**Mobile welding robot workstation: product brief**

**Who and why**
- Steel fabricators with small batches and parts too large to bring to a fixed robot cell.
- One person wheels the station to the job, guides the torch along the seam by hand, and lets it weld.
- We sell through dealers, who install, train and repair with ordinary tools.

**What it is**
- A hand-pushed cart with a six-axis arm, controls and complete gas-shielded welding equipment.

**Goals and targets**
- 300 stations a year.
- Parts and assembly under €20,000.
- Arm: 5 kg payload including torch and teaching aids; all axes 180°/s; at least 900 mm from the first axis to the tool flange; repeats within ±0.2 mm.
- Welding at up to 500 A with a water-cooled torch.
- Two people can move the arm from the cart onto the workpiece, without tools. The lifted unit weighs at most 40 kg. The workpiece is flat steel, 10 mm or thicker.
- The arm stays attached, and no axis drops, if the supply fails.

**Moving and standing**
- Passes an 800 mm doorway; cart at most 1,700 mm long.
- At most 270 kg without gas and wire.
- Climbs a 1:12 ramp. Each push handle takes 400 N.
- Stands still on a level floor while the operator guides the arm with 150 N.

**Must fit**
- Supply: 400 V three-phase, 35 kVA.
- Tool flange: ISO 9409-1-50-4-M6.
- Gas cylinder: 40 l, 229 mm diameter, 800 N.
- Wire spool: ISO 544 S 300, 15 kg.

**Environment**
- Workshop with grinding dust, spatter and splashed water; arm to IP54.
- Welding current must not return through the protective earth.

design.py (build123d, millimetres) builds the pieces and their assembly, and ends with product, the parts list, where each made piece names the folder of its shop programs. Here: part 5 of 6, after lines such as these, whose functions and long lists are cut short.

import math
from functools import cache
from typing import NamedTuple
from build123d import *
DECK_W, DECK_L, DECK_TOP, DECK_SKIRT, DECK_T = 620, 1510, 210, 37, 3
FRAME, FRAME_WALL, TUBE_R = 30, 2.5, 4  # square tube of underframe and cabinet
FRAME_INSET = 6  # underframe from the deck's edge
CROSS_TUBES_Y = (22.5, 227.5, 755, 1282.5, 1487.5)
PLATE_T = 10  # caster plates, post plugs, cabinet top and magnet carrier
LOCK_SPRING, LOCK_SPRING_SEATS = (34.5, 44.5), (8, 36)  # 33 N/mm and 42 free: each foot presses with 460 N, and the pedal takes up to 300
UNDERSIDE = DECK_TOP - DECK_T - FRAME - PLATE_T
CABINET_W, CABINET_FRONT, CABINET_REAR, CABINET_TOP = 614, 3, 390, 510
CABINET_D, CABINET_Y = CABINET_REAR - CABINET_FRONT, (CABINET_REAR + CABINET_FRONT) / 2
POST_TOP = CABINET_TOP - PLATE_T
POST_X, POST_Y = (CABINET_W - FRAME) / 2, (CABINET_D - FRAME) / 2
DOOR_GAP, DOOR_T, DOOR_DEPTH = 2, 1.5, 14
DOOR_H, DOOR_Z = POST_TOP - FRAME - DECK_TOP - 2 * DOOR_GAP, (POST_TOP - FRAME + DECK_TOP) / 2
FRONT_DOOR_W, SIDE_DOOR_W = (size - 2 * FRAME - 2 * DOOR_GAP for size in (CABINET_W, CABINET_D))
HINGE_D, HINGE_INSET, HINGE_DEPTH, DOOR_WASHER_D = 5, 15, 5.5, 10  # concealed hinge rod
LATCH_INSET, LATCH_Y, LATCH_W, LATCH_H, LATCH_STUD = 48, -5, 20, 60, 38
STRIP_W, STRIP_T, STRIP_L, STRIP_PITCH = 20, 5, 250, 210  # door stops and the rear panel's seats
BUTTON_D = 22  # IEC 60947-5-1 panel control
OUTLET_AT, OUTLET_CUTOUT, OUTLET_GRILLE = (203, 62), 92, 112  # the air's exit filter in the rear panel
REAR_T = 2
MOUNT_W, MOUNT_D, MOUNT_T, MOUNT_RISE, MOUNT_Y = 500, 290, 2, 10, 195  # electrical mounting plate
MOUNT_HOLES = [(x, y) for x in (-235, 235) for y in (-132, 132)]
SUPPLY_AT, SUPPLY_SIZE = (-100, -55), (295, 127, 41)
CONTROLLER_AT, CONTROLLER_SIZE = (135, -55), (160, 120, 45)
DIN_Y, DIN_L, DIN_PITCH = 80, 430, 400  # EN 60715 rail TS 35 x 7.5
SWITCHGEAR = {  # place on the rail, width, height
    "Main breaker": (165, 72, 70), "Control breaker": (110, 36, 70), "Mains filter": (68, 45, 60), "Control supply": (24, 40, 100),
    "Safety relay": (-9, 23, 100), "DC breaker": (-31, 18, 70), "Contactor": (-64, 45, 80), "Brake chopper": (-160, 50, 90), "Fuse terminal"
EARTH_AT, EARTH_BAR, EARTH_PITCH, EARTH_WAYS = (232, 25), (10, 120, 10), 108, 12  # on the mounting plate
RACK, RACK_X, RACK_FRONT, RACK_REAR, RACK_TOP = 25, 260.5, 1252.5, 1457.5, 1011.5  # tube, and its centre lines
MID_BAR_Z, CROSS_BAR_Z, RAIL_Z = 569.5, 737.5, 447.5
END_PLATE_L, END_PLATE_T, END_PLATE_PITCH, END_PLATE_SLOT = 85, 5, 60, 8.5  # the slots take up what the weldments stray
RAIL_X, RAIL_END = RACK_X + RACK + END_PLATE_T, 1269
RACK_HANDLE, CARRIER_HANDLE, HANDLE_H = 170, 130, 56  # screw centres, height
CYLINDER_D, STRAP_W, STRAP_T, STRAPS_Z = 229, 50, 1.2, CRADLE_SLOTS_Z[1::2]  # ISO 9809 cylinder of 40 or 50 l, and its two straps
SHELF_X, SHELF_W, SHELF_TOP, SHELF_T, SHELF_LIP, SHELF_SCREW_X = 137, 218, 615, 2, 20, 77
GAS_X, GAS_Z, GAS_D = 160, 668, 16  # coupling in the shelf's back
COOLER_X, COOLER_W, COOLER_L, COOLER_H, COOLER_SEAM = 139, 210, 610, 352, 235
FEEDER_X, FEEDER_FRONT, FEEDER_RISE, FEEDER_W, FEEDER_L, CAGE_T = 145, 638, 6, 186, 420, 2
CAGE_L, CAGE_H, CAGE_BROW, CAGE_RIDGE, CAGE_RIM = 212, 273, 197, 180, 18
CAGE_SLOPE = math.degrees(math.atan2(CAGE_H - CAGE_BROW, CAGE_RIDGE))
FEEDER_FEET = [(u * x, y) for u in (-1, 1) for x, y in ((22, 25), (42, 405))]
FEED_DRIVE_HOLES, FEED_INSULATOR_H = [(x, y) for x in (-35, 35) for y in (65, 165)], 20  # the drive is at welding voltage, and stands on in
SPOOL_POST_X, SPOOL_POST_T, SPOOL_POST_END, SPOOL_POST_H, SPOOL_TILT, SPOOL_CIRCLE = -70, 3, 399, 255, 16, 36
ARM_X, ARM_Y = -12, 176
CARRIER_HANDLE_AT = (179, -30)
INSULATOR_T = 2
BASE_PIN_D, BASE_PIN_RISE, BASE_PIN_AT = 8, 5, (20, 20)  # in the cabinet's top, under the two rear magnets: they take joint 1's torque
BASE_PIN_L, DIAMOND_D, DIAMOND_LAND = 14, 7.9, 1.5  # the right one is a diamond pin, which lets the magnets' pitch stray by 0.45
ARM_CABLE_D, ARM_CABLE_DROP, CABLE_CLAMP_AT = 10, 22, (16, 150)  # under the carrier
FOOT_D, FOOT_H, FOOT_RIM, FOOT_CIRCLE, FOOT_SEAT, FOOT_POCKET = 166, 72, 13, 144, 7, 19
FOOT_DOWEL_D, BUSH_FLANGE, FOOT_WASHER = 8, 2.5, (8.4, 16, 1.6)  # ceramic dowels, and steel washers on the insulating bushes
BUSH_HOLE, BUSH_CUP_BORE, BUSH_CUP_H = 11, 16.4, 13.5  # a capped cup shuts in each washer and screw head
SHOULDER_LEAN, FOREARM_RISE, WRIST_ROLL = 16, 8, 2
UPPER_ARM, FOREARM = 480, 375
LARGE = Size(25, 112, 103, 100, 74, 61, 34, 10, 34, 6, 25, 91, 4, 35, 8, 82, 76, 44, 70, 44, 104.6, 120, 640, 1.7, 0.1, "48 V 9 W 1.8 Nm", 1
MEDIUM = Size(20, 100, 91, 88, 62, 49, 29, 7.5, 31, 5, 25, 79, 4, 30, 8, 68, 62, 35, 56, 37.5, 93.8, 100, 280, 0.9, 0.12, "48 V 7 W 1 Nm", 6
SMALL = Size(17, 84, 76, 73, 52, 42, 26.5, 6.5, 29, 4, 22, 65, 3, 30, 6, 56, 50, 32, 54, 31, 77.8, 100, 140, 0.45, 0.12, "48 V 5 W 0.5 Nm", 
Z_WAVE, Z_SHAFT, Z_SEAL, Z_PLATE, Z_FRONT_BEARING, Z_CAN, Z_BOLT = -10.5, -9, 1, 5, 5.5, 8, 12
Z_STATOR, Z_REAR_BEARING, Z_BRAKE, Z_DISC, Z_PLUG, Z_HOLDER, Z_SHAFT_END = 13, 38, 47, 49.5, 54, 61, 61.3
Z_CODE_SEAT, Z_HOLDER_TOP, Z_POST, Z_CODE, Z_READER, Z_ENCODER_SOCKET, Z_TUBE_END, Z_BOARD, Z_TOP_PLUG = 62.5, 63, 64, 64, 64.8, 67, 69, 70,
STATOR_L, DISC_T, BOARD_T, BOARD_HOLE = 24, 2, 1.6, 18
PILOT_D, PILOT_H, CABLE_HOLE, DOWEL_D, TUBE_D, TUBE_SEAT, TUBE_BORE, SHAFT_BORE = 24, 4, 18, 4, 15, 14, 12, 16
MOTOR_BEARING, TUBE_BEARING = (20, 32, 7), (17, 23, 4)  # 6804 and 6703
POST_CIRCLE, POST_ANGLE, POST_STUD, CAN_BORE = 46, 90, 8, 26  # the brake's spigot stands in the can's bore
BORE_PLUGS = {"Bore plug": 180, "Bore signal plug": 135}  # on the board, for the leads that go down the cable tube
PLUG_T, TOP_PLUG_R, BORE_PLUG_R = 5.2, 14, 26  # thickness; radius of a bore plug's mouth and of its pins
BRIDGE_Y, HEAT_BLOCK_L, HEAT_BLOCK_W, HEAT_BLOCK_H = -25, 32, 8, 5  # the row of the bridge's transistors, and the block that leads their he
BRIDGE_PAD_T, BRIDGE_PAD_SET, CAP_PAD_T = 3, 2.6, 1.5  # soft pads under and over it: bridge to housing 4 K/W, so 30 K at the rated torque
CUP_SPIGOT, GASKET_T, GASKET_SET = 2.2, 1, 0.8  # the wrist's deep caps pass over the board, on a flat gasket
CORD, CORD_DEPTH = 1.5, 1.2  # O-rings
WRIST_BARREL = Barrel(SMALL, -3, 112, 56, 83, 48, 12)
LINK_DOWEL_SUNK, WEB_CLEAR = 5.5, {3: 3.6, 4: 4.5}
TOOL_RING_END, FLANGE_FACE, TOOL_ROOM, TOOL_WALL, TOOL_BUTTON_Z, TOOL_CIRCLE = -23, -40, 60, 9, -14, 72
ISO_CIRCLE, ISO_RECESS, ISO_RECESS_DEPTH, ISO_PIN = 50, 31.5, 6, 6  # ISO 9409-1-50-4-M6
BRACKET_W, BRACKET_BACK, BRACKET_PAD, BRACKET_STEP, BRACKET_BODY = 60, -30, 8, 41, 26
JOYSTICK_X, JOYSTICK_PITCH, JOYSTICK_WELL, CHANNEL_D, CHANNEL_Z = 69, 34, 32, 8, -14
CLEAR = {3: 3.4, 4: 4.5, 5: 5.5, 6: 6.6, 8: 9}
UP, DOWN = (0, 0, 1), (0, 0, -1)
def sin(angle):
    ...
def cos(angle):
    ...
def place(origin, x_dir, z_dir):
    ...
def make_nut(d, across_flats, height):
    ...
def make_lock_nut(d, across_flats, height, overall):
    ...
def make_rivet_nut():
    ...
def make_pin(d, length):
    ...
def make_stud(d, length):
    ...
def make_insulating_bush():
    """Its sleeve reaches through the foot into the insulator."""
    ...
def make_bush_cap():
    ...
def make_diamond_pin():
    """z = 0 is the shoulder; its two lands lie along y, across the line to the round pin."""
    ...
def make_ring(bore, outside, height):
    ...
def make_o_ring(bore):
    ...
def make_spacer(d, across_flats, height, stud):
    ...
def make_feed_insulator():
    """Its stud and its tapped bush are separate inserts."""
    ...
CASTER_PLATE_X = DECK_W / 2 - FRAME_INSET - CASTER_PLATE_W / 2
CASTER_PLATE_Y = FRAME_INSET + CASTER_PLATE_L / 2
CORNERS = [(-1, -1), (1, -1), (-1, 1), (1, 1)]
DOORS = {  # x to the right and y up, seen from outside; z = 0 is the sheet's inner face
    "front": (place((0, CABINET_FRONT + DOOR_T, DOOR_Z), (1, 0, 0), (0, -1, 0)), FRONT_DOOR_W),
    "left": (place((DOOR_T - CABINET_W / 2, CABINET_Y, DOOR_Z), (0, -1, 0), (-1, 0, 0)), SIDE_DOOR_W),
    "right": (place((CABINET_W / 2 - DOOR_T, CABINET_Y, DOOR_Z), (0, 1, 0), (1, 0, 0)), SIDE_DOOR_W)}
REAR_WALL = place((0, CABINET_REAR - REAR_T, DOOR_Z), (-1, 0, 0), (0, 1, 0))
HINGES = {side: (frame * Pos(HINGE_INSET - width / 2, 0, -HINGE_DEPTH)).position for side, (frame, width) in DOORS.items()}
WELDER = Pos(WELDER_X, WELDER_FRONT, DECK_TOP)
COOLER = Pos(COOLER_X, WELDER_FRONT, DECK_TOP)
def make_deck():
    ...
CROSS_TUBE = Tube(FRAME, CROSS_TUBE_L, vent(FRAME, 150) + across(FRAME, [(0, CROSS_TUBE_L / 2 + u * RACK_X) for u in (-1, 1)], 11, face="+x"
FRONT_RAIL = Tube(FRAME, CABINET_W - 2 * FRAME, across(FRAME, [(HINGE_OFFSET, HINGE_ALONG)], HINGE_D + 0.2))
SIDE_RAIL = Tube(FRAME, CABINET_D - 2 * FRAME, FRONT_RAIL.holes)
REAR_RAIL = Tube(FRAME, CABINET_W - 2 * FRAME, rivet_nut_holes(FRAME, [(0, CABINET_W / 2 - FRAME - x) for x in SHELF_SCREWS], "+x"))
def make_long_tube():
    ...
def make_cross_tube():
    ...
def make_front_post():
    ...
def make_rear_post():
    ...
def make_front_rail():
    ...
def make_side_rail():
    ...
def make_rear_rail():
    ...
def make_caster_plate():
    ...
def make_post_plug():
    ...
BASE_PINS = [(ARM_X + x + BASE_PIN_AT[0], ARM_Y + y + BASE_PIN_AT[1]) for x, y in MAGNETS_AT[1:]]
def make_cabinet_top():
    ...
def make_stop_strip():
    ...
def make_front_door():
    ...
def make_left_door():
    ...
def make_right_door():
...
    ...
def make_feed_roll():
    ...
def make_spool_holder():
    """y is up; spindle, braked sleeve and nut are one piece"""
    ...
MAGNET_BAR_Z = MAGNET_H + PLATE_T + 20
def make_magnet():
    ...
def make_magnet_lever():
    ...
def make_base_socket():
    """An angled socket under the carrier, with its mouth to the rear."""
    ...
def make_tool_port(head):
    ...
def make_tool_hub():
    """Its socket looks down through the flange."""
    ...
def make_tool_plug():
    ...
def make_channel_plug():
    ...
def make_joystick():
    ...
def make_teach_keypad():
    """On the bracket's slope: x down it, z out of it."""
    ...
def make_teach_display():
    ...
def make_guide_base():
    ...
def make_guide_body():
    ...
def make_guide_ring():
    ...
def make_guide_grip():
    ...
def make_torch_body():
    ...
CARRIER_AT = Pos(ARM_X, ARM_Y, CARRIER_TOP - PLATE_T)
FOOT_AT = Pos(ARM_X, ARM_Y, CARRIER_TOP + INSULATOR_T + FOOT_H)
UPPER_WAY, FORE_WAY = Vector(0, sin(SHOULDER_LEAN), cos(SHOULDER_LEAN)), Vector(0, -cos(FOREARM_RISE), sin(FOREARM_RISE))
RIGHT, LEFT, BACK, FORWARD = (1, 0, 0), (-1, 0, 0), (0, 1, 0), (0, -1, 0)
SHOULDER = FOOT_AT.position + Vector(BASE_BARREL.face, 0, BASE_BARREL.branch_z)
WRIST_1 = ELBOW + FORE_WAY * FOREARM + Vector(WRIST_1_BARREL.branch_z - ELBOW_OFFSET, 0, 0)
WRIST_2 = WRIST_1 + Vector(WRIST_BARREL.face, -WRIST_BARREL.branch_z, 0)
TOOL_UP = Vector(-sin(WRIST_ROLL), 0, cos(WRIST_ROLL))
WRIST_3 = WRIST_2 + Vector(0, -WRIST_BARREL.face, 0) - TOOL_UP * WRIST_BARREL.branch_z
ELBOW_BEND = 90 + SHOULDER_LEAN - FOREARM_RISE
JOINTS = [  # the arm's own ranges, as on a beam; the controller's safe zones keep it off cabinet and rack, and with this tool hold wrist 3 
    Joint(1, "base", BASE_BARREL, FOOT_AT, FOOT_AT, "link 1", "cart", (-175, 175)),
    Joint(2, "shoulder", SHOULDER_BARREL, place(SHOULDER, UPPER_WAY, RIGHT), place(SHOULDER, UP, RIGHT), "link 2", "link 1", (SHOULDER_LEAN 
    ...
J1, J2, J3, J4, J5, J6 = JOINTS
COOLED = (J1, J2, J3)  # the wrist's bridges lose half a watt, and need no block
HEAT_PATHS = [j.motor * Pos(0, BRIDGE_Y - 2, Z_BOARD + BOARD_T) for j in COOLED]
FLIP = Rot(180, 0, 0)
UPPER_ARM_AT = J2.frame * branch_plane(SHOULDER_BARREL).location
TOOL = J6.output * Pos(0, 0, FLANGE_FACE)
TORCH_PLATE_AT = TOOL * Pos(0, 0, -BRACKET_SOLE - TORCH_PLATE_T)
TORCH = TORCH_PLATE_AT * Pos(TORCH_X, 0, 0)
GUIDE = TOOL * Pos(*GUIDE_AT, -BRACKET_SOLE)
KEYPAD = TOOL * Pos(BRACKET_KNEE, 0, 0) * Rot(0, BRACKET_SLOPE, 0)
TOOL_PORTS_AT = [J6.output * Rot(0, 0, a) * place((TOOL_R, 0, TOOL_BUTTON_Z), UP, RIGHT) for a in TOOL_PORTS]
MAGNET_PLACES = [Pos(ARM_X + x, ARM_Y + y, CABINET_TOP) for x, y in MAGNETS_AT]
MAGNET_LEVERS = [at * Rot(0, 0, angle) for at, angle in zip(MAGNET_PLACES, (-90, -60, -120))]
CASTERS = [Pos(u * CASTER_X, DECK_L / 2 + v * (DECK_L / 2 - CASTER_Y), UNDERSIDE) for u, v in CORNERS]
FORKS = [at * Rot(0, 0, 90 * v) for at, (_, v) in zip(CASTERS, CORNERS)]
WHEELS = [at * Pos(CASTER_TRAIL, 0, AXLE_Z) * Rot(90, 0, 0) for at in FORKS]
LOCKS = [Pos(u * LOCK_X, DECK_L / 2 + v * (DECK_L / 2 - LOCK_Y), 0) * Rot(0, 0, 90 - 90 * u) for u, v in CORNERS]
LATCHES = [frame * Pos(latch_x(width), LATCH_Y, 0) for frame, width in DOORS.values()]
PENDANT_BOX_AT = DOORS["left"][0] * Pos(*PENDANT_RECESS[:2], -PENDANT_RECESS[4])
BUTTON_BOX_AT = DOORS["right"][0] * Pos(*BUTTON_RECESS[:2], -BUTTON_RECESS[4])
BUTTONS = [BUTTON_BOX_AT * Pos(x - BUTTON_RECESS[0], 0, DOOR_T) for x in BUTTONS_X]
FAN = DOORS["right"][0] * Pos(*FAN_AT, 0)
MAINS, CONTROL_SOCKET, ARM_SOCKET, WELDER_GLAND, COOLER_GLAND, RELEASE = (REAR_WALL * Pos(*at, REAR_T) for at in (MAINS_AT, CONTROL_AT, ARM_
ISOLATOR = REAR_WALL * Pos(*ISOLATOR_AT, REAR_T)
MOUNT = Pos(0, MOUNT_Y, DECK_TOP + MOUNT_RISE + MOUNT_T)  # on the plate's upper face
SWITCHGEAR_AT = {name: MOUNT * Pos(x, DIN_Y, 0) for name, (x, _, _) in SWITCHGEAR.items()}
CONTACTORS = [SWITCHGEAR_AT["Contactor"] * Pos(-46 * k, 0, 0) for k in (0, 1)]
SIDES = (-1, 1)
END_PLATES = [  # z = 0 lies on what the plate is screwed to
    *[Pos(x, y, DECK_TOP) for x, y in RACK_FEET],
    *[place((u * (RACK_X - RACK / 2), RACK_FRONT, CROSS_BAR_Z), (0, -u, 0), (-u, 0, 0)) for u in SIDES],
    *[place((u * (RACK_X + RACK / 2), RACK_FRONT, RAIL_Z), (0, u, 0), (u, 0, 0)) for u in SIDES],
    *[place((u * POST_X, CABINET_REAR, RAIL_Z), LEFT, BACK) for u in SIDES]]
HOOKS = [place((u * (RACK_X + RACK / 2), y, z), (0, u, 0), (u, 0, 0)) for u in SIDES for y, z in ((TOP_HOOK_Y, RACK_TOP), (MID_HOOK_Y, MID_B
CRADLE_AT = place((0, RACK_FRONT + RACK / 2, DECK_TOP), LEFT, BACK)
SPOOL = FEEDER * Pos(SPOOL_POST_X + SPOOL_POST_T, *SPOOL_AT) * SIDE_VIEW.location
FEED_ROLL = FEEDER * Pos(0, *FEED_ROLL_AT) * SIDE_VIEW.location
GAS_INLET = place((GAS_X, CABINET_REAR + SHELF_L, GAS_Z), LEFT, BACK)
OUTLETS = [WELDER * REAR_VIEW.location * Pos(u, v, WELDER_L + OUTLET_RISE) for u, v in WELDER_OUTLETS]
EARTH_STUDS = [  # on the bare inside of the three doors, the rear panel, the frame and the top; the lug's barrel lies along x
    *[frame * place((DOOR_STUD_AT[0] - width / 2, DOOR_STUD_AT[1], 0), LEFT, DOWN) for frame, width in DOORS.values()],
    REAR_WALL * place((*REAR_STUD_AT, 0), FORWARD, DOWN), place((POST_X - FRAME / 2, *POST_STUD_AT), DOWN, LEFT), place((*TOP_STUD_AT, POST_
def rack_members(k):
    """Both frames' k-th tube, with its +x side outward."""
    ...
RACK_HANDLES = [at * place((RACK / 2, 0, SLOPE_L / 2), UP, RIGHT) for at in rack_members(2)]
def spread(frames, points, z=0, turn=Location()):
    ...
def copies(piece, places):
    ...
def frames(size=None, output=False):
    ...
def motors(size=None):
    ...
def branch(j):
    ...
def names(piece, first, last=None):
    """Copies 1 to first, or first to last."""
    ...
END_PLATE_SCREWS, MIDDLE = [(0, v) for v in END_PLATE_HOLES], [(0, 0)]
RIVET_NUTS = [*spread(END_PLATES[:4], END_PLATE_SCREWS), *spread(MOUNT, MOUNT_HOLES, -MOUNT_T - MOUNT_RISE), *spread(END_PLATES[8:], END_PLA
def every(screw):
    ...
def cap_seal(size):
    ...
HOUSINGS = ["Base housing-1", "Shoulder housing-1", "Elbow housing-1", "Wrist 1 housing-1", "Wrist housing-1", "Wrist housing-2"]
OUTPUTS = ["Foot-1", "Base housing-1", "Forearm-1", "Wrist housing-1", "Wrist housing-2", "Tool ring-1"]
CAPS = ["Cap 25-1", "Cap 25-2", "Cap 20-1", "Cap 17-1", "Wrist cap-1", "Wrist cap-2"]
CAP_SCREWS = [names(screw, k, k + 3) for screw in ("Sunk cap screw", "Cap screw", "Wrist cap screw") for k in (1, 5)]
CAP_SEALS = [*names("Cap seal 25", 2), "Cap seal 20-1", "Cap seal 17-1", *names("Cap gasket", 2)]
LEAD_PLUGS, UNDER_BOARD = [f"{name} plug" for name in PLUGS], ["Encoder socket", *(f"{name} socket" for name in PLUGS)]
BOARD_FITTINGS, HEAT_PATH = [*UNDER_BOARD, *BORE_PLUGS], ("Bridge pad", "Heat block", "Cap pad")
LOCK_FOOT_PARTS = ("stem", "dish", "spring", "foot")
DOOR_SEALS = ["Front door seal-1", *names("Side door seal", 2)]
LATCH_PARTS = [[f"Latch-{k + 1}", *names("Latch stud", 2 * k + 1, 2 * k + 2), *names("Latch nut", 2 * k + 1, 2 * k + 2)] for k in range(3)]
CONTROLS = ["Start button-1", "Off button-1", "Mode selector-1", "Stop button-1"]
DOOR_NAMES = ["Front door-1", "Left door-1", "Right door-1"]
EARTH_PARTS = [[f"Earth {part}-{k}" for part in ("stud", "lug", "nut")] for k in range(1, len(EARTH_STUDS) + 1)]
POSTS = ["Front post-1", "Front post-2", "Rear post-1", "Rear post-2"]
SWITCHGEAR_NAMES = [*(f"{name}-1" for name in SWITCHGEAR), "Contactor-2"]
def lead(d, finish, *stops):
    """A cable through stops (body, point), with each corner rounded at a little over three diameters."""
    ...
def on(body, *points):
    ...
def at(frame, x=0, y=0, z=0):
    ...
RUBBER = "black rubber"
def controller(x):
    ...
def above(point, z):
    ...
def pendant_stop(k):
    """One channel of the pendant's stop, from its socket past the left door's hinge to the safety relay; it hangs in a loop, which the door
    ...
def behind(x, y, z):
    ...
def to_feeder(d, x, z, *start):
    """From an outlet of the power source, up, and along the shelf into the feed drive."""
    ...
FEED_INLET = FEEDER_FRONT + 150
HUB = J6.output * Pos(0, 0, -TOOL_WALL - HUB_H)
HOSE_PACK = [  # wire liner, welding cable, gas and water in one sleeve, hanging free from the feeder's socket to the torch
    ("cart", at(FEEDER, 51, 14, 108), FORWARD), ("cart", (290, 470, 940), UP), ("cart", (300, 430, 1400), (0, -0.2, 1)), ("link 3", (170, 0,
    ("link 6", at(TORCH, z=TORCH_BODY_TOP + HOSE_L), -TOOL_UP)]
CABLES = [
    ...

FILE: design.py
    lead(5, "grey rubber", *on("left door", at(PENDANT_BOX_AT, z=DOOR_T - 22), at(PENDANT_BOX_AT, z=-45), at(PENDANT_BOX_AT, -40, 0, -45)),
         *on("cart", at(PENDANT_BOX_AT, -40, -50, -45), at(PENDANT_BOX_AT, 140, -50, -60), above(controller(-35), 373), controller(-35))),
    pendant_stop(0), pendant_stop(1),
    lead(7, RUBBER, *on("cart", at(CONTROL_SOCKET, z=16), at(CONTROL_SOCKET, z=60), at(WELDER, 95, -52, 50), at(WELDER, 95, 0, 50))),
    to_feeder(17, 156, 648, at(OUTLETS[0], 0, WELDING_BOOT, WELDING_LEAD_OUT)), to_feeder(7, 130, GAS_Z, at(OUTLETS[1], z=-OUTLET_RISE), at(OUTLETS[1], z=24)),
    lead(8, "black rubber", *on("cart", at(GAS_INLET, z=-22), (GAS_X, FEED_INLET, GAS_Z))),
    {"d": 24, "finish": RUBBER, "through": [[body, list(point), list(Vector(way).normalized())] for body, point, way in HOSE_PACK]},
    *[lead(8, f"{colour} rubber", *on("cart", at(COOLER, -u, COOLER_L + 14, v), behind(COOLER_X - u, y, DECK_TOP + v), behind(10, y, DECK_TOP + v), behind(10, y, 642), behind(x, y, 642), (x, FEED_INLET, 642)))
      for colour, (u, v), y, x in zip(("blue", "red"), COOLER_PORTS, (20, 32), (124, 136))],
    lead(4, RUBBER, *on("cart", *[at(COOLER, FLOW_LEAD_X[0], y, FLOW_LEAD_Z) for y in (0, -FLOW_LEAD_OUT)], *[at(WELDER, FLOW_LEAD_X[1], y, FLOW_LEAD_Z) for y in (-FLOW_LEAD_OUT, 0)]))]


# ================================================================ order of assembly
def put(copies, way, travel):
    return {"put": [copies] if isinstance(copies, str) else list(copies), "from": list(way), "travel": travel}


def group(name, first, *steps):
    return {"group": name, "steps": [{"put": [first] if isinstance(first, str) else first}, *steps]}


def normal(frame):
    return Plane(frame).z_dir


def earth_steps(k):
    return [put(copy, normal(EARTH_STUDS[k]), 15) for copy in EARTH_PARTS[k]]


def door_steps(k, side, *steps):
    out = normal(DOORS[side][0])
    return [group(f"{side} door", DOOR_NAMES[k], put(LATCH_PARTS[k][1:3], out, 15), *earth_steps(k), *steps, put(DOOR_SEALS[k], -out, 80)), put(f"@{side} door", out, 100)]


def latch_steps(k, side):
    path = [list(normal(DOORS[side][0]) * (-36 if side == "front" else -75)), [0, 0, 300]]
    return [{"put": [f"Latch-{k + 1}", f"Latch cam-{k + 1}"], "path": path}, {"put": LATCH_PARTS[k][3:], "path": path}]


def gear_steps(j):
    """The gear comes as one unit; it gets its tube and seals, and is screwed to the link that it turns."""
    unit = [c for piece in ("Output ring", "Outer ring", "Gear case", "Flexspline", "Circular spline") for c in j.own(piece)]
    return [put(j.common("Output dowel"), j.axis, 15), group(f"{j.name} gear", unit, put(j.own("Gear seal"), j.axis, 10), put(j.own("Cable tube"), j.axis, 50), put(j.common("Tube seal"), j.axis, 100)),
            put(f"@{j.name} gear", j.axis, 20), put(j.own("Output screw", j.size.count), j.axis, 130)]


def motor_steps(j):
    """The motor cartridge goes in from the rear, on flange sealant, and its screws hold the gear too."""
    z, deep = j.axis, j.barrel.rear
    return [
        group(f"{j.name} shaft", j.common("Rotor shaft"), put(j.own("Rotor"), z, 50), put(j.common("Rear bearing inner") + j.common("Rear bearing outer"), z, 30),
              put(j.common("Front bearing inner") + j.common("Front bearing outer"), -z, 30)),
        group(f"{j.name} plate", j.own("Bearing plate"), put(j.common("Shaft seal"), -z, 10)),
        group(f"{j.name} motor", j.own("Motor can"), put(j.own("Stator"), -z, 40), put(j.common("Wave spring"), -z, 45), put(f"@{j.name} shaft", -z, 60), put(f"@{j.name} plate", -z, 35),
              put(j.common("Can screw", 2), z, 45), put(j.own("Wave generator"), -z, 20), put(j.own("Brake") + j.own("Brake disc"), z, 20), put(j.common("Brake screw", 3), z, 25),
              put(j.common("Motor code ring"), z, 15)),
        put(f"@{j.name} motor", z, deep), put(j.own("Gear screw", j.size.count), z, deep)]


def plug_steps(j):
    """With the harness in: the holder gets its leads and plugs outside the barrel, and goes down with them. The encoder follows as one unit, and the posts clamp both."""
    z, deep = j.axis, j.barrel.rear - 80
    return [
        group(f"{j.name} holder", j.own("Plug holder"), put([c for piece in LEAD_PLUGS for c in j.common(piece)], z, 12)), put(f"@{j.name} holder", z, deep),
        group(f"{j.name} encoder", j.common("Encoder head"), put(j.common("Tube bearing inner") + j.common("Tube bearing outer"), -z, 12), put(j.common("Output code ring"), -z, 12)),
        put(f"@{j.name} encoder", z, deep), put(j.common("Board post", 3), z, deep)]


def closing_steps(j):
    """The board goes down onto plugs and encoder, the heat block onto its bridge, and the cap on."""
    z, k, deep = j.axis, j.number - 1, j.barrel.rear - 80
    return [
        group(f"{j.name} board", j.own("Drive board"), put([c for piece in UNDER_BOARD for c in j.common(piece)], -z, 10), put([c for piece in BORE_PLUGS for c in j.common(piece)], z, 10)),
        put(f"@{j.name} board", z, deep), put(j.common("Board screw", 3), z, deep), *[put(j.common(piece), z, deep) for piece in HEAT_PATH * (j in COOLED)],
        group(f"{j.name} cap", CAPS[k], put(CAP_SEALS[k], -z, 10)), put(f"@{j.name} cap", z, 20), put(CAP_SCREWS[k], z, 50)]


def inner_joint_steps(j):
    """Joints 1 and 2: the housing goes over the gear, onto its dowel."""
    return [*gear_steps(j), group(f"{j.name} housing", HOUSINGS[j.number - 1], put(j.common("Gear dowel"), -j.axis, 60)), put(f"@{j.name} housing", j.axis, 130), *motor_steps(j)]


def outer_joint_steps(j, *fitted):
    """Joints 3 to 6: the gear is screwed to the next link on the bench, and goes into its housing with it, onto the dowel."""
    return [put(j.common("Gear dowel"), -j.axis, 60), group(f"{j.name} output", OUTPUTS[j.number - 1], *fitted, *gear_steps(j)), put(f"@{j.name} output", -j.axis, 130), *motor_steps(j)]


def link_screw_steps(copies, j):
    """Each screw is brought in beside the link's tube, and then along it."""
    face = Plane(branch(j))
    return [{"put": [copy], "path": [list(face.z_dir * 25), list((face.x_dir * x + face.y_dir * y) * 3)]} for copy, (x, y) in zip(copies, link_screws(j.barrel))]

def rack_steps(k, u):
    return [group(f"rack {k}", f"Rack front post-{k}", put(f"Rack mid bar-{k}", BACK, 30), put(f"Rack rear post-{k}", BACK, 30), put(f"Rack head-{k}", (u, 0, 0), 40), put(f"Rack slant-{k}", (u, 0, 0), 40),
                  put(names("End plate", 2 * k - 1, 2 * k), DOWN, 20)),
            put(f"@rack {k}", UP, 30)]


def pair(piece, k):
    return names(piece, 2 * k - 1, 2 * k)


SLANT = Vector(0, 1, 1).normalized()
ORDER = [
    {"put": ["Deck-1"]}, put(names("Long tube", 2), DOWN, 60), put(names("Cross tube", 5), DOWN, 60), put(names("Caster plate", 4), DOWN, 30),
    put(POSTS, UP, 30), put(["Front rail-1", "Rear rail-1"], UP, 50), put(names("Side rail", 2), UP, 50), put(names("Post plug", 4), UP, 20),
    put("Stop strip-1", FORWARD, 40), put("Stop strip-2", LEFT, 40), put("Stop strip-3", RIGHT, 40), put(names("Stop strip", 4, 5), BACK, 40), put("Cylinder cradle-1", UP, 30), put(["Cradle bridge-1", "Cradle sill-1"], FORWARD, 30),
    *earth_steps(4), put(names("Rivet nut", 12), UP, 20), put(names("Rivet nut", 13, 18), BACK, 20),
    *[put([f"Caster {part}-{k}" for part in ("head", "fork", "wheel")], DOWN, 30) for k in range(1, 5)], put(every("Caster screw"), DOWN, 170),
    *[put([f"Floor lock-{k}", *(f"Lock {part}-{k}" for part in (*LOCK_FOOT_PARTS, "pedal", "link"))], DOWN, 30) for k in range(1, 5)], put(every("Floor lock screw"), DOWN, 30),
    put(names("Plate spacer", 4), UP, 320),
    group("electrics", "Mounting plate-1", put(["Drive supply-1", "Controller-1", "DIN rail-1", "Earth bar-1"], UP, 30), put(every("Unit screw"), DOWN, 20),
          put(every("Rail screw") + every("Earth screw"), UP, 30), put(names("Rail nut", 4), DOWN, 20),
          *[put(name, LEFT, 450) for name in sorted(SWITCHGEAR_NAMES, key=lambda c: (-SWITCHGEAR[c[:-2]][0], c))]),
    put("@electrics", UP, 320), put(every("Mounting screw"), UP, 320), *[{"put": [f"Door washer-{k + 1}"], "path": [[0, 0, 5], list(normal(frame) * 100)]} for k, (frame, _) in enumerate(DOORS.values())],
    *door_steps(0, "front"),
    *door_steps(1, "left", put("Pendant box-1", RIGHT, 30), put("Panel socket-1", LEFT, 80), put("Panel nut-1", RIGHT, 40)),
    *door_steps(2, "right", put("Button box-1", LEFT, 30), put(CONTROLS, RIGHT, 80), put(names("Panel nut", 2, 5), LEFT, 50), put("Filter fan-1", RIGHT, 70)),
    put(names("Hinge rod", 3), UP, 310), *[step for k, side in enumerate(DOORS) for step in latch_steps(k, side)],
    group("rear wall", "Rear panel-1", *earth_steps(3), put(["Mains inlet-1", "Panel socket-2", "Panel socket-3", "Welder gland-1", "Cooler gland-1", "Release button-1", "Exit filter-1"], BACK, 60),
          put(["Inlet nut-1", "Welder gland nut-1", *names("Panel nut", 6, 8), "Gland nut-1"], FORWARD, 50), put("Isolator-1", FORWARD, 20),
          put(["Isolator plate-1", "Isolator handle-1"], BACK, 25), put(every("Isolator screw"), BACK, 40), put(names("Panel seal", 2), FORWARD, 20)),
    put("@rear wall", BACK, 75), put(every("Rear panel screw"), BACK, 20),
    group("top", "Cabinet top-1", *earth_steps(5), put(["Base pin-1", "Diamond pin-1"], UP, 20)), put("@top", UP, 30), put(every("Top screw"), UP, 30),
    *rack_steps(1, -1), *rack_steps(2, 1), put(names("End plate screw", 8), UP, 40),
    group("cross bar", "Cross bar-1", put("End plate-5", LEFT, 20), put("End plate-6", RIGHT, 20), put(names("Rivet nut", 19, 20), FORWARD, 20), put(names("Rivet nut", 21, 22), BACK, 20)),
    put("@cross bar", FORWARD, 60), put(pair("Post screw", 1), RIGHT, 40), put(pair("Post screw", 2), LEFT, 40), put(every("Cradle screw"), BACK, 20),
    *[{"put": [strap], "in_place": "threaded"} for strap in names("Cylinder strap", 2)],
    put(names("Rack handle", 2), SLANT, 20), *[{"put": names("Rack handle screw", k, k + 1), "path": [list(SLANT * -45), [u * 100, 0, 0]]} for k, u in zip((1, 3), SIDES)],
    put(names("Cable hook", 2), LEFT, 20), put(names("Cable hook", 3, 4), RIGHT, 20), put(names("Hook screw", 4), LEFT, 40), put(names("Hook screw", 5, 8), RIGHT, 40),
    put("Shelf-1", UP, 320), put(names("Rivet nut", 23, 26), UP, 20), put(names("Shelf screw", 2), BACK, 20), put(names("Shelf screw", 3, 4), FORWARD, 20), put("Gas inlet-1", BACK, 30), put("Gas inlet nut-1", FORWARD, 30),
    put(["Cooler-1", "Cooler lid-1"], RIGHT, 320), put(["Power source-1", "Power source panel-1"], LEFT, 380), put(every("Equipment screw"), DOWN, 60), put("Welding plug-1", BACK, 20),
    *[step for k, way in ((1, LEFT), (2, RIGHT)) for step in (
        group(f"guard rail {k}", f"Guard rail-{k}", put(f"End plate-{6 + k}", -Vector(way), 20), put(f"End plate-{8 + k}", FORWARD, 20), put(f"Tube plug-{k}", BACK, 20)), put(f"@guard rail {k}", way, 60),
        put(pair("Post screw", 2 + k), way, 40), put(pair("End plate screw", 4 + k), BACK, 30))],
    group("feed drive", ["Feed drive-1", "Feed roll-1"], put(names("Feed insulator", 4), DOWN, 20)),
    group("feeder", "Cage tray-1", put(names("Feeder spacer", 4), DOWN, 20), put(["Cage front-1", "Spool post-1"], UP, 30), put("Cage rim-1", LEFT, 40), put("Cage rim-2", RIGHT, 40), put(names("Cage strap", 2), UP, 50),
          put("Cage side-1", LEFT, 20), put("Cage bar-1", RIGHT, 200), put("Cage side-2", RIGHT, 20),
          {"put": ["@feed drive"], "path": [[0, 0, 1], [0, CAGE_L, 0], [0, 0, 20], [200, 0, 0]]}, put(every("Feed drive screw"), DOWN, 20),
          put("Spool holder-1", RIGHT, 60), put("Spool backing-1", LEFT, 20), put(every("Spool holder screw"), LEFT, 30)),
    put("@feeder", UP, 30), put(every("Feeder screw"), UP, 300),
    group("magnetic base", "Magnet carrier-1", *[put([f"Magnet-{k}", f"Magnet lever-{k}"], DOWN, 60) for k in (1, 2, 3)], put(every("Magnet screw"), UP, 30),
          *[put(f"Magnet bar-{k + 1}", Plane(lever).x_dir, 60) for k, lever in enumerate(MAGNET_LEVERS)],
          put(names("Carrier handle", 2), UP, 20), put(every("Carrier handle screw"), DOWN, 30), put("Base socket-1", DOWN, 20), put(every("Base socket screw"), DOWN, 20),
          put("Cable clamp-1", DOWN, 20), put(every("Cable clamp screw"), DOWN, 20),
          put(names("Foot dowel", 2), UP, 20), put("Insulator-1", UP, 20), put("Foot-1", UP, 30), put(names("Insulating bush", 6), UP, 70), put(names("Foot washer", 6), UP, 70), put(every("Foot screw"), UP, 90),
          put(names("Bush cap", 6), UP, 70)),
    put("@magnetic base", UP, 30),
    *inner_joint_steps(J1), *inner_joint_steps(J2),
    put("Link dowel-1", UPPER_WAY, 15), put("Upper arm-1", UPPER_WAY, 20), *link_screw_steps(names("Upper arm screw", 8), J2),
    group("elbow housing", "Elbow housing-1", put("Link dowel-2", -UPPER_WAY, 15)), put("@elbow housing", UPPER_WAY, 20), *link_screw_steps(names("Upper arm screw", 9, 16), J3),
    *outer_joint_steps(J3, put("Seal band-1", RIGHT, 15)),
    group("wrist 1 housing", "Wrist 1 housing-1", put("Link dowel-3", -FORE_WAY, 15)), put("@wrist 1 housing", FORE_WAY, 20), *link_screw_steps(every("Forearm screw"), J4),
    *outer_joint_steps(J4), *outer_joint_steps(J5),
    *outer_joint_steps(J6, *[put(name, normal(port), 25) for name, port in zip([*names("Tool button", 3), "Tool socket-1"], TOOL_PORTS_AT)], put(["Tool hub-1", "Link dowel-4"], -TOOL_UP, 25)),
    *[step for steps in (plug_steps, closing_steps) for j in JOINTS for step in steps(j)], put("Elbow dome-1", normal(J3.output * DOME_PLANE.location), 30),
    group("tool flange", "Tool flange-1", put("Flange dowel-1", -TOOL_UP, 15)), put("@tool flange", -TOOL_UP, 30), put(every("Tool flange screw"), -TOOL_UP, 35), put("Tool plug-1", -TOOL_UP, 35),
    group("torch holder", "Torch clamp-1", put("Torch body-1", TOOL_UP, 60), put(every("Clamp screw"), -Plane(TOOL).y_dir, 35)),
    group("torch plate", "Torch plate-1", put([f"Guide {part}-1" for part in ("base", "body", "ring", "grip")], TOOL_UP, 160), put(every("Torch fitting screw"), -TOOL_UP, 20)),
    group("bracket", "Torch bracket-1", put("Joystick-1", TOOL_UP, 30), put(every("Joystick screw"), TOOL_UP, 20), put(["Teach keypad-1", "Teach display-1"], normal(KEYPAD), 10), put("Channel plug-1", BACK, 15),
          put("@torch holder", FORWARD, 60), put(every("Ear screw"), FORWARD, 70), put("@torch plate", -Plane(TOOL).y_dir, 120), put(every("Torch plate screw"), -TOOL_UP, 25)),
    put("@bracket", -TOOL_UP, 90), put(every("Bracket screw"), -TOOL_UP, 30), put("Torch neck-1", -TOOL_UP, 30), put("Torch hose-1", TOOL_UP, 30)]


def pose(x, y, z, lean=0):
    """Joint values that bring the flange to a point, with the torch upright or leaning along the seam."""
    aside, ahead = WRIST_2.X - ARM_X, WRIST_1.Y - WRIST_3.Y
    out = math.sqrt((x - ARM_X) ** 2 + (y - ARM_Y) ** 2 - aside ** 2)
    base = math.degrees(math.atan2(y - ARM_Y, x - ARM_X) - math.atan2(-out, aside))
    u, v = out - ahead, z + WRIST_BARREL.branch_z - FLANGE_FACE - SHOULDER.Z
    bend = math.degrees(math.acos((u * u + v * v - UPPER_ARM ** 2 - FOREARM ** 2) / (2 * UPPER_ARM * FOREARM)))
    shoulder = math.degrees(math.atan2(u, v) - math.atan2(FOREARM * sin(bend), UPPER_ARM + FOREARM * cos(bend))) + SHOULDER_LEAN
    values = (base, shoulder, bend - ELBOW_BEND, shoulder + bend - ELBOW_BEND, lean, -base)
    return {j.name: round(value, 1) for j, value in zip(JOINTS, values)}


SEAM = [(x, -380, 800) for x in (-200, -75, 50, 175, 300)]
SHOW = [
    {"move": {"base": -85, "wrist 3": 60}, "seconds": 0.9}, {"move": pose(-200, -380, 950, 15), "seconds": 0.9}, {"move": pose(*SEAM[0], 15), "seconds": 0.5},
    *[{"move": {**pose(*point, 15), "wire feed": 360 * k}, "seconds": 0.6, "steady": True} for k, point in enumerate(SEAM[1:], 1)],
    {"move": {**pose(300, -380, 1050, -20), "base": 95}, "seconds": 0.9}, {"move": {j.name: 0 for j in JOINTS}, "seconds": 0.9}]


if __name__ == "__main__":
    underframe, latch_studs = DECK_TOP - DECK_T - FRAME / 2, [(0, v * LATCH_STUD) for v in SIDES]
    assembly = Compound(children=[
        Pos(0, DECK_L / 2, DECK_TOP - DECK_T) * make_deck(),  # Deck-1
        *copies(make_long_tube(), [place((u * (DECK_W / 2 - FRAME_INSET - FRAME / 2), FRAME_INSET, underframe), RIGHT, BACK) for u in SIDES]),  # Long tube
        *copies(make_cross_tube(), [place((-CROSS_TUBE.length / 2, y, underframe), UP, RIGHT) for y in CROSS_TUBES_Y]),  # Cross tube
        *copies(make_caster_plate(), [place((u * CASTER_PLATE_X, DECK_L / 2 + v * (DECK_L / 2 - CASTER_PLATE_Y), UNDERSIDE + PLATE_T * (u * v > 0)), (u, 0, 0), (0, 0, -u * v)) for u, v in CORNERS]),  # Caster plate
        *copies(make_front_post(), [Pos(u * POST_X, CABINET_Y - POST_Y, DECK_TOP) for u in SIDES]),  # Front post
        *copies(make_rear_post(), [Pos(u * POST_X, CABINET_Y + POST_Y, DECK_TOP) for u in SIDES]),  # Rear post
        place((-FRONT_RAIL.length / 2, CABINET_Y - POST_Y, SHELF_LEG_Z), FORWARD, RIGHT) * make_front_rail(),  # Front rail-1
        place((REAR_RAIL.length / 2, CABINET_Y + POST_Y, SHELF_LEG_Z), BACK, LEFT) * make_rear_rail(),  # Rear rail-1
        *copies(make_side_rail(), [place((u * POST_X, CABINET_Y - u * SIDE_RAIL.length / 2, SHELF_LEG_Z), (u, 0, 0), (0, u, 0)) for u in SIDES]),  # Side rail
        *copies(make_post_plug(), [Pos(u * POST_X, CABINET_Y + v * POST_Y, POST_TOP - PLATE_T) for u, v in CORNERS]),  # Post plug
        *copies(make_stop_strip(), [frame * Pos(width / 2 + DOOR_GAP - STRIP_W / 2, 0, DOOR_T - DOOR_DEPTH - 0.1 - STRIP_T) for frame, width in DOORS.values()]),  # Stop strip
        *copies(make_stop_strip(), spread(REAR_WALL, [(x, 0) for x, _ in REAR_SCREWS[:2]], -STRIP_T)),  # Stop strip
        Pos(0, CABINET_Y, POST_TOP) * make_cabinet_top(),  # Cabinet top-1
        CRADLE_AT * make_cylinder_cradle(),  # Cylinder cradle-1
        CRADLE_AT * make_cradle_bridge(),  # Cradle bridge-1
        CRADLE_AT * make_cradle_sill(),  # Cradle sill-1
        *copies(make_cylinder_strap(), spread(CRADLE_AT, [(0, z) for z in STRAPS_Z])),  # Cylinder strap
        Pos(*BASE_PINS[0], CABINET_TOP + BASE_PIN_RISE - BASE_PIN_L) * make_pin(BASE_PIN_D, BASE_PIN_L),  # Base pin-1
        Pos(*BASE_PINS[1], CABINET_TOP) * make_diamond_pin(),  # Diamond pin-1
        *copies(make_rivet_nut(), RIVET_NUTS),  # Rivet nut
        *copies(make_stud(5, 10), EARTH_STUDS),  # Earth stud
        *copies(make_earth_lug(), EARTH_STUDS),  # Earth lug
        *copies(make_lock_nut(5, 8, 4.7, 6.2), spread(EARTH_STUDS, MIDDLE, 1.5)),  # Earth nut
        *copies(make_caster_head(), CASTERS),  # Caster head
        *copies(make_caster_fork(), FORKS),  # Caster fork
        *copies(make_caster_wheel(), WHEELS),  # Caster wheel
        *copies(make_floor_lock(), LOCKS),  # Floor lock
        *copies(make_lock_stem(), LOCKS),  # Lock stem
        *copies(make_lock_dish(), LOCKS),  # Lock dish
        *copies(make_ring(*LOCK_SPRING, LOCK_SPRING_SEATS[1] - LOCK_SPRING_SEATS[0]), spread(LOCKS, MIDDLE, LOCK_SPRING_SEATS[0])),  # Lock spring
        *copies(make_lock_foot(), LOCKS),  # Lock foot
        *copies(make_lock_pedal(), LOCKS),  # Lock pedal
        *copies(make_lock_link(), LOCKS),  # Lock link
        DOORS["front"][0] * make_front_door(),  # Front door-1
        DOORS["left"][0] * make_left_door(),  # Left door-1
        DOORS["right"][0] * make_right_door(),  # Right door-1
        DOORS["front"][0] * make_door_seal(FRONT_DOOR_W),  # Front door seal-1
        *copies(make_door_seal(SIDE_DOOR_W), [DOORS[side][0] for side in ("left", "right")]),  # Side door seal
        PENDANT_BOX_AT * make_pendant_box(),  # Pendant box-1
        BUTTON_BOX_AT * make_button_box(),  # Button box-1
        *copies(make_hinge_rod(), [Pos(p.X, p.Y, DECK_TOP - DECK_T) for p in HINGES.values()]),  # Hinge rod
        *copies(make_ring(5.3, DOOR_WASHER_D, DOOR_GAP), [Pos(p.X, p.Y, DECK_TOP) for p in HINGES.values()]),  # Door washer
        *copies(make_latch(), LATCHES),  # Latch
        *copies(make_latch_cam(), LATCHES),  # Latch cam
        *copies(make_stud(3, 8), spread(LATCHES, latch_studs, DOOR_T, FLIP)),  # Latch stud
        *copies(make_nut(3, 5.5, 2.4), spread(LATCHES, latch_studs, -2, FLIP)),  # Latch nut
        FAN * make_filter_fan(),  # Filter fan-1
        BUTTONS[0] * make_push_button(),  # Start button-1
        BUTTONS[1] * make_push_button(),  # Off button-1
        BUTTONS[2] * make_selector(),  # Mode selector-1
        BUTTONS[3] * make_stop_button(),  # Stop button-1
        REAR_WALL * make_rear_panel(),  # Rear panel-1
        *copies(make_panel_seal(), [REAR_WALL * Rot(0, 0, angle) * Pos(0, DOOR_H / 2, 0) for angle in (0, 180)]),  # Panel seal
        REAR_WALL * Pos(*OUTLET_AT, 0) * make_exit_filter(),  # Exit filter-1
        RELEASE * make_push_button(),  # Release button-1
        *copies(make_panel_socket(BUTTON_D), [PENDANT_BOX_AT * Pos(0, 0, DOOR_T), CONTROL_SOCKET, ARM_SOCKET]),  # Panel socket
        ISOLATOR * make_isolator(),  # Isolator-1
        ISOLATOR * make_isolator_plate(),  # Isolator plate-1
        ISOLATOR * make_isolator_handle(),  # Isolator handle-1
        MAINS * make_gland(MAINS_D, MAINS_CORD_D),  # Mains inlet-1
        WELDER_GLAND * make_gland(WELDER_GLAND_D, WELDER_CABLE_D),  # Welder gland-1
        COOLER_GLAND * make_gland(GLAND_D, COOLER_CABLE_D),  # Cooler gland-1
        *copies(make_nut(BUTTON_D, 27, 5), [PENDANT_BOX_AT * FLIP, *spread(BUTTONS, MIDDLE, -DOOR_T, FLIP), *spread([CONTROL_SOCKET, ARM_SOCKET, RELEASE], MIDDLE, -REAR_T, FLIP)]),  # Panel nut
        MAINS * Pos(0, 0, -REAR_T) * FLIP * make_nut(MAINS_D, 50, 5),  # Inlet nut-1
        WELDER_GLAND * Pos(0, 0, -REAR_T) * FLIP * make_nut(WELDER_GLAND_D, 40, 5),  # Welder gland nut-1
        COOLER_GLAND * Pos(0, 0, -REAR_T) * FLIP * make_nut(GLAND_D, 32, 5),  # Gland nut-1
        *copies(make_spacer(5, 8, MOUNT_RISE, 10), spread(MOUNT, MOUNT_HOLES, -MOUNT_T - MOUNT_RISE)),  # Plate spacer
        MOUNT * Pos(0, 0, -MOUNT_T) * make_mounting_plate(),  # Mounting plate-1
        MOUNT * Pos(*SUPPLY_AT) * make_cased_unit(SUPPLY_SIZE),  # Drive supply-1
        MOUNT * Pos(*CONTROLLER_AT) * make_cased_unit(CONTROLLER_SIZE),  # Controller-1
        MOUNT * Pos(0, DIN_Y) * make_din_rail(),  # DIN rail-1
        SWITCHGEAR_AT["Main breaker"] * make_switchgear("Main breaker"),  # Main breaker-1
        SWITCHGEAR_AT["Control breaker"] * make_switchgear("Control breaker"),  # Control breaker-1
        SWITCHGEAR_AT["Mains filter"] * make_switchgear("Mains filter"),  # Mains filter-1
        SWITCHGEAR_AT["Control supply"] * make_switchgear("Control supply"),  # Control supply-1
        SWITCHGEAR_AT["Safety relay"] * make_switchgear("Safety relay"),  # Safety relay-1
        SWITCHGEAR_AT["DC breaker"] * make_switchgear("DC breaker"),  # DC breaker-1
        SWITCHGEAR_AT["Brake chopper"] * make_switchgear("Brake chopper"),  # Brake chopper-1
        SWITCHGEAR_AT["Fuse terminal"] * make_switchgear("Fuse terminal"),  # Fuse terminal-1
        *copies(make_switchgear("Contactor"), CONTACTORS),  # Contactor
        MOUNT * Pos(*EARTH_AT) * make_earth_bar(),  # Earth bar-1
        *copies(make_lock_nut(4, 7, 3.2, 5), spread(MOUNT, DIN_SCREWS + EARTH_SCREWS, -MOUNT_T, FLIP)),  # Rail nut
        *copies(make_rack_front_post(), rack_members(0)),  # Rack front post
        *copies(make_rack_head(), rack_members(1)),  # Rack head
        *copies(make_rack_slant(), rack_members(2)),  # Rack slant
        *copies(make_rack_rear_post(), rack_members(3)),  # Rack rear post
        *copies(make_rack_mid_bar(), [place((u * RACK_X, RACK_FRONT + RACK / 2, MID_BAR_Z), UP, BACK) for u in SIDES]),  # Rack mid bar
        place((-CROSS_BAR_HALF, RACK_FRONT, CROSS_BAR_Z), BACK, RIGHT) * make_cross_bar(),  # Cross bar-1
        *copies(make_guard_rail(), [place((u * RAIL_X, CABINET_REAR + END_PLATE_T, RAIL_Z), RIGHT, BACK) for u in SIDES]),  # Guard rail
        *copies(make_tube_plug(), [place((u * RAIL_X, RAIL_END, RAIL_Z), RIGHT, BACK) for u in SIDES]),  # Tube plug
        *copies(make_end_plate(), END_PLATES),  # End plate
        *copies(make_handle(RACK_HANDLE), RACK_HANDLES),  # Rack handle
        *copies(make_cable_hook(), HOOKS),  # Cable hook
        Pos(SHELF_X, CABINET_REAR, SHELF_TOP - SHELF_T) * make_shelf(),  # Shelf-1
        GAS_INLET * make_gas_inlet(),  # Gas inlet-1
        GAS_INLET * Pos(0, 0, -SHELF_T) * FLIP * make_nut(GAS_D, 20, 5),  # Gas inlet nut-1
        WELDER * make_power_source(),  # Power source-1
        WELDER * make_welder_panel(),  # Power source panel-1
        OUTLETS[0] * make_welding_plug(),  # Welding plug-1
        COOLER * make_cooler(),  # Cooler-1
        COOLER * make_cooler_lid(),  # Cooler lid-1
        FEEDER * make_cage_tray(),  # Cage tray-1
        *copies(make_cage_side(), [FEEDER * SIDE_VIEW.offset(x).location for x in (-FEEDER_W / 2, CAGE_INSIDE)]),  # Cage side
        *copies(make_cage_rim(), [FEEDER * SIDE_VIEW.offset(u * (CAGE_INSIDE - CAGE_RIM / 2)).location for u in SIDES]),  # Cage rim
        FEEDER * Pos(0, CAGE_T, CAGE_T) * FRONT_VIEW.location * make_cage_front(),  # Cage front-1
        FEEDER * Pos(0, 0, CAGE_BROW) * Rot(CAGE_SLOPE, 0, 0) * Pos(0, 152, -CAGE_T) * make_cage_strap(),  # Cage strap-1
        FEEDER * Pos(0, CAGE_L, CAGE_H - 19) * FRONT_VIEW.location * make_cage_strap(),  # Cage strap-2
        FEEDER * Pos(0, *CAGE_BAR_AT) * SIDE_VIEW.location * make_cage_bar(),  # Cage bar-1
        FEEDER * Pos(SPOOL_POST_X, 0, CAGE_T) * SIDE_VIEW.location * make_spool_post(),  # Spool post-1
        SPOOL * Pos(0, 0, -SPOOL_POST_T - CAGE_T) * make_spool_backing(),  # Spool backing-1
        SPOOL * make_spool_holder(),  # Spool holder-1
        FEEDER * make_feed_drive(),  # Feed drive-1
        FEED_ROLL * make_feed_roll(),  # Feed roll-1
        *copies(make_ring(CLEAR[5], 20, FEEDER_RISE), spread(FEEDER, FEEDER_FEET, -FEEDER_RISE)),  # Feeder spacer
        *copies(make_feed_insulator(), spread(FEEDER, FEED_DRIVE_HOLES, CAGE_T)),  # Feed insulator
        *copies(make_magnet(), MAGNET_PLACES),  # Magnet
        *copies(make_magnet_lever(), MAGNET_LEVERS),  # Magnet lever
        *copies(make_pin(7, 64), [lever * Pos(-22, 0, MAGNET_BAR_Z) * SIDE_VIEW.location for lever in MAGNET_LEVERS]),  # Magnet bar
        CARRIER_AT * make_magnet_carrier(),  # Magnet carrier-1
        *copies(make_handle(CARRIER_HANDLE), spread(CARRIER_AT, [(u * CARRIER_HANDLE_AT[0], CARRIER_HANDLE_AT[1]) for u in SIDES], PLATE_T, Rot(0, 0, 90))),  # Carrier handle
        CARRIER_AT * make_base_socket(),  # Base socket-1

        CARRIER_AT * Pos(0, CABLE_CLAMP_AT[1], 0) * make_cable_clamp(),  # Cable clamp-1
        CARRIER_AT * Pos(0, 0, PLATE_T) * make_insulator(),  # Insulator-1
        FOOT_AT * make_foot(),  # Foot-1
        *copies(make_insulating_bush(), spread(FOOT_AT, FOOT_SCREWS, FOOT_SEAT - FOOT_H)),  # Insulating bush
        *copies(make_bush_cap(), spread(FOOT_AT, FOOT_SCREWS, FOOT_SEAT + BUSH_CUP_H - FOOT_H)),  # Bush cap
        *copies(make_ring(*FOOT_WASHER), spread(FOOT_AT, FOOT_SCREWS, FOOT_SEAT + BUSH_FLANGE - FOOT_H)),  # Foot washer
        *copies(make_pin(FOOT_DOWEL_D + 0.015, 20), spread(CARRIER_AT, FOOT_DOWELS, INSULATOR_T)),  # Foot dowel
        J1.frame * make_base_housing(),  # Base housing-1
        J2.frame * make_shoulder_housing(),  # Shoulder housing-1
        J3.frame * make_elbow_housing(),  # Elbow housing-1
        J4.frame * make_wrist_1_housing(),  # Wrist 1 housing-1
        *copies(make_wrist_housing(), [J5.frame, J6.frame]),  # Wrist housing
        UPPER_ARM_AT * make_upper_arm(),  # Upper arm-1
        J3.output * make_forearm(),  # Forearm-1
        J3.output * DOME_PLANE.location * make_elbow_dome(),  # Elbow dome-1
        J3.output * make_seal_band(),  # Seal band-1
        *copies(make_flat_cap(LARGE), [J1.cap, J2.cap]),  # Cap 25
        J3.cap * make_flat_cap(MEDIUM),  # Cap 20-1
        J4.cap * make_flat_cap(SMALL),  # Cap 17-1
        *copies(make_wrist_cap(), [J5.cap, J6.cap]),  # Wrist cap
        *copies(make_cap_gasket(), spread([J5.cap, J6.cap], MIDDLE, -(GASKET_SET + GASKET_T) / 2)),  # Cap gasket
        *copies(make_output_ring(LARGE), frames(LARGE, output=True)),  # Output ring 25
        *copies(make_flexspline(LARGE), frames(LARGE, output=True)),  # Flexspline 25
        *copies(make_cable_tube(LARGE), frames(LARGE, output=True)),  # Cable tube 25
        *copies(make_outer_ring(LARGE), frames(LARGE)),  # Outer ring 25
        *copies(make_gear_case(LARGE), frames(LARGE)),  # Gear case 25
        *copies(make_circular_spline(LARGE), frames(LARGE)),  # Circular spline 25
        *copies(make_wave_generator(LARGE), motors(LARGE)),  # Wave generator 25
        *copies(make_bearing_plate(LARGE), motors(LARGE)),  # Bearing plate 25
        *copies(make_motor_can(LARGE), motors(LARGE)),  # Motor can 25
        *copies(make_stator(LARGE), motors(LARGE)),  # Stator 25
        *copies(make_rotor(LARGE), motors(LARGE)),  # Rotor 25
        *copies(make_brake(LARGE), motors(LARGE)),  # Brake 25
        *copies(make_brake_disc(LARGE), motors(LARGE)),  # Brake disc 25
        *copies(make_plug_holder(LARGE), spread(motors(LARGE), MIDDLE, Z_HOLDER)),  # Plug holder 25
        *copies(make_drive_board(LARGE), spread(motors(LARGE), MIDDLE, Z_BOARD)),  # Drive board 25
        *copies(make_o_ring(gear_seal(LARGE)), spread(motors(LARGE), MIDDLE, -CORD_DEPTH / 2)),  # Gear seal 25
        *copies(make_o_ring(cap_seal(LARGE)), spread([J1.cap, J2.cap], MIDDLE, -2.6)),  # Cap seal 25
        *copies(make_output_ring(MEDIUM), frames(MEDIUM, output=True)),  # Output ring 20
        *copies(make_flexspline(MEDIUM), frames(MEDIUM, output=True)),  # Flexspline 20
        *copies(make_cable_tube(MEDIUM), frames(MEDIUM, output=True)),  # Cable tube 20
        *copies(make_outer_ring(MEDIUM), frames(MEDIUM)),  # Outer ring 20
        *copies(make_gear_case(MEDIUM), frames(MEDIUM)),  # Gear case 20
        *copies(make_circular_spline(MEDIUM), frames(MEDIUM)),  # Circular spline 20
        *copies(make_wave_generator(MEDIUM), motors(MEDIUM)),  # Wave generator 20
        *copies(make_bearing_plate(MEDIUM), motors(MEDIUM)),  # Bearing plate 20
        *copies(make_motor_can(MEDIUM), motors(MEDIUM)),  # Motor can 20
        *copies(make_stator(MEDIUM), motors(MEDIUM)),  # Stator 20
        *copies(make_rotor(MEDIUM), motors(MEDIUM)),  # Rotor 20
        *copies(make_brake(MEDIUM), motors(MEDIUM)),  # Brake 20
        *copies(make_brake_disc(MEDIUM), motors(MEDIUM)),  # Brake disc 20
        *copies(make_plug_holder(MEDIUM), spread(motors(MEDIUM), MIDDLE, Z_HOLDER)),  # Plug holder 20
        *copies(make_drive_board(MEDIUM), spread(motors(MEDIUM), MIDDLE, Z_BOARD)),  # Drive board 20
        *copies(make_o_ring(gear_seal(MEDIUM)), spread(motors(MEDIUM), MIDDLE, -CORD_DEPTH / 2)),  # Gear seal 20
        *copies(make_o_ring(cap_seal(MEDIUM)), spread(J3.cap, MIDDLE, -2.6)),  # Cap seal 20
        *copies(make_output_ring(SMALL), frames(SMALL, output=True)),  # Output ring 17
        *copies(make_flexspline(SMALL), frames(SMALL, output=True)),  # Flexspline 17
        *copies(make_cable_tube(SMALL), frames(SMALL, output=True)),  # Cable tube 17
        *copies(make_outer_ring(SMALL), frames(SMALL)),  # Outer ring 17
        *copies(make_gear_case(SMALL), frames(SMALL)),  # Gear case 17
        *copies(make_circular_spline(SMALL), frames(SMALL)),  # Circular spline 17
        *copies(make_wave_generator(SMALL), motors(SMALL)),  # Wave generator 17
        *copies(make_bearing_plate(SMALL), motors(SMALL)),  # Bearing plate 17
        *copies(make_motor_can(SMALL), motors(SMALL)),  # Motor can 17
        *copies(make_stator(SMALL), motors(SMALL)),  # Stator 17
        *copies(make_rotor(SMALL), motors(SMALL)),  # Rotor 17
        *copies(make_brake(SMALL), motors(SMALL)),  # Brake 17
        *copies(make_brake_disc(SMALL), motors(SMALL)),  # Brake disc 17
        *copies(make_plug_holder(SMALL), spread(motors(SMALL), MIDDLE, Z_HOLDER)),  # Plug holder 17
        *copies(make_drive_board(SMALL), spread(motors(SMALL), MIDDLE, Z_BOARD)),  # Drive board 17
        *copies(make_o_ring(gear_seal(SMALL)), spread(motors(SMALL), MIDDLE, -CORD_DEPTH / 2)),  # Gear seal 17
        *copies(make_o_ring(cap_seal(SMALL)), spread(J4.cap, MIDDLE, -2.6)),  # Cap seal 17
        *copies(make_lead_plug("Harness"), [j.plug("Harness") for j in JOINTS]),  # Harness plug
        *copies(make_board_socket("Harness"), [j.plug("Harness") for j in JOINTS]),  # Harness socket
        *copies(make_lead_plug("Signal"), [j.plug("Signal") for j in JOINTS]),  # Signal plug
        *copies(make_board_socket("Signal"), [j.plug("Signal") for j in JOINTS]),  # Signal socket
        *copies(make_lead_plug("Motor"), [j.plug("Motor") for j in JOINTS]),  # Motor plug
        *copies(make_board_socket("Motor"), [j.plug("Motor") for j in JOINTS]),  # Motor socket
        *copies(make_lead_plug("Brake"), [j.plug("Brake") for j in JOINTS]),  # Brake plug
        *copies(make_board_socket("Brake"), [j.plug("Brake") for j in JOINTS]),  # Brake socket
        *copies(make_bore_plug(), [at * Rot(0, 0, BORE_PLUGS["Bore plug"]) * Pos(TOP_PLUG_R, 0, Z_BOARD + BOARD_T) for at in motors()]),  # Bore plug
        *copies(make_bore_plug(), [at * Rot(0, 0, BORE_PLUGS["Bore signal plug"]) * Pos(TOP_PLUG_R, 0, Z_BOARD + BOARD_T) for at in motors()]),  # Bore signal plug
        *copies(make_pin(DOWEL_D, 10), [j.output * Pos(*dowel_at(j.size), -5) for j in JOINTS]),  # Output dowel
        *copies(make_pin(DOWEL_D, 8), [j.motor * Pos(*gear_dowel(j.size), -4) for j in JOINTS]),  # Gear dowel
        *copies(make_pin(DOWEL_D, 10), [*[branch(j) * Pos(*link_dowel(j.barrel), -LINK_DOWEL_SUNK) for j in (J2, J3, J4)], *spread(J6.output, TOOL_DOWEL, TOOL_RING_END - 5)]),  # Link dowel
        *copies(make_tube_seal(), motors()),  # Tube seal
        *copies(make_output_code_ring(), motors()),  # Output code ring
        *copies(make_rotor_shaft(), motors()),  # Rotor shaft
        *copies(make_motor_code_ring(), motors()),  # Motor code ring
        *copies(make_encoder_head(), motors()),  # Encoder head
        *copies(make_encoder_socket(), motors()),  # Encoder socket
        *copies(make_heat_pad(BRIDGE_PAD_T), HEAT_PATHS),  # Bridge pad
        *copies(make_heat_block(), [at * place((-HEAT_BLOCK_L / 2, 0, BRIDGE_PAD_SET + HEAT_BLOCK_H / 2), BACK, RIGHT) for at in HEAT_PATHS]),  # Heat block
        *copies(make_heat_pad(CAP_PAD_T), spread(HEAT_PATHS, MIDDLE, BRIDGE_PAD_SET + HEAT_BLOCK_H)),  # Cap pad
        *copies(make_ring(MOTOR_BEARING[0], 23.8, MOTOR_BEARING[2]), spread(motors(), MIDDLE, Z_FRONT_BEARING)),  # Front bearing inner
        *copies(make_ring(24.3, *MOTOR_BEARING[1:]), spread(motors(), MIDDLE, Z_FRONT_BEARING)),  # Front bearing outer
        *copies(make_ring(MOTOR_BEARING[0], 23.8, MOTOR_BEARING[2]), spread(motors(), MIDDLE, Z_REAR_BEARING)),  # Rear bearing inner
        *copies(make_ring(24.3, *MOTOR_BEARING[1:]), spread(motors(), MIDDLE, Z_REAR_BEARING)),  # Rear bearing outer
        *copies(make_ring(TUBE_BEARING[0], 19.8, TUBE_BEARING[2]), spread(motors(), MIDDLE, Z_TUBE_BEARING)),  # Tube bearing inner
        *copies(make_ring(20.2, *TUBE_BEARING[1:]), spread(motors(), MIDDLE, Z_TUBE_BEARING)),  # Tube bearing outer
        *copies(make_ring(27, 31.5, 0.6), spread(motors(), MIDDLE, SPRING_FLOOR - 0.6)),  # Wave spring
        *copies(make_shaft_seal(), spread(motors(), MIDDLE, Z_SEAL)),  # Shaft seal
        *copies(make_spacer(3, 5, Z_BOARD - Z_POST, POST_STUD), spread(motors(), BOARD_POSTS, Z_POST)),  # Board post
        J6.output * make_tool_ring(),  # Tool ring-1
        *copies(make_tool_port(3), TOOL_PORTS_AT[:3]),  # Tool button
        TOOL_PORTS_AT[3] * make_tool_port(5),  # Tool socket-1
        TOOL * make_tool_flange(),  # Tool flange-1
        HUB * make_tool_hub(),  # Tool hub-1
        HUB * make_tool_plug(),  # Tool plug-1
        TOOL * Pos(ISO_CIRCLE / 2, 0, -6) * make_pin(ISO_PIN, 12),  # Flange dowel-1
        TOOL * make_torch_bracket(),  # Torch bracket-1
        TOOL * place((BRACKET_STEP, 0, CHANNEL_Z), UP, LEFT) * make_channel_plug(),  # Channel plug-1
        TOOL * Pos(JOYSTICK_X, 0, 0) * make_joystick(),  # Joystick-1
        KEYPAD * make_teach_keypad(),  # Teach keypad-1
        KEYPAD * make_teach_display(),  # Teach display-1
        TORCH_PLATE_AT * make_torch_plate(),  # Torch plate-1
        TORCH * make_torch_clamp(),  # Torch clamp-1
        GUIDE * make_guide_base(),  # Guide base-1
        GUIDE * make_guide_body(),  # Guide body-1
        GUIDE * make_guide_ring(),  # Guide ring-1
        GUIDE * make_guide_grip(),  # Guide grip-1
        TORCH * make_torch_body(),  # Torch body-1
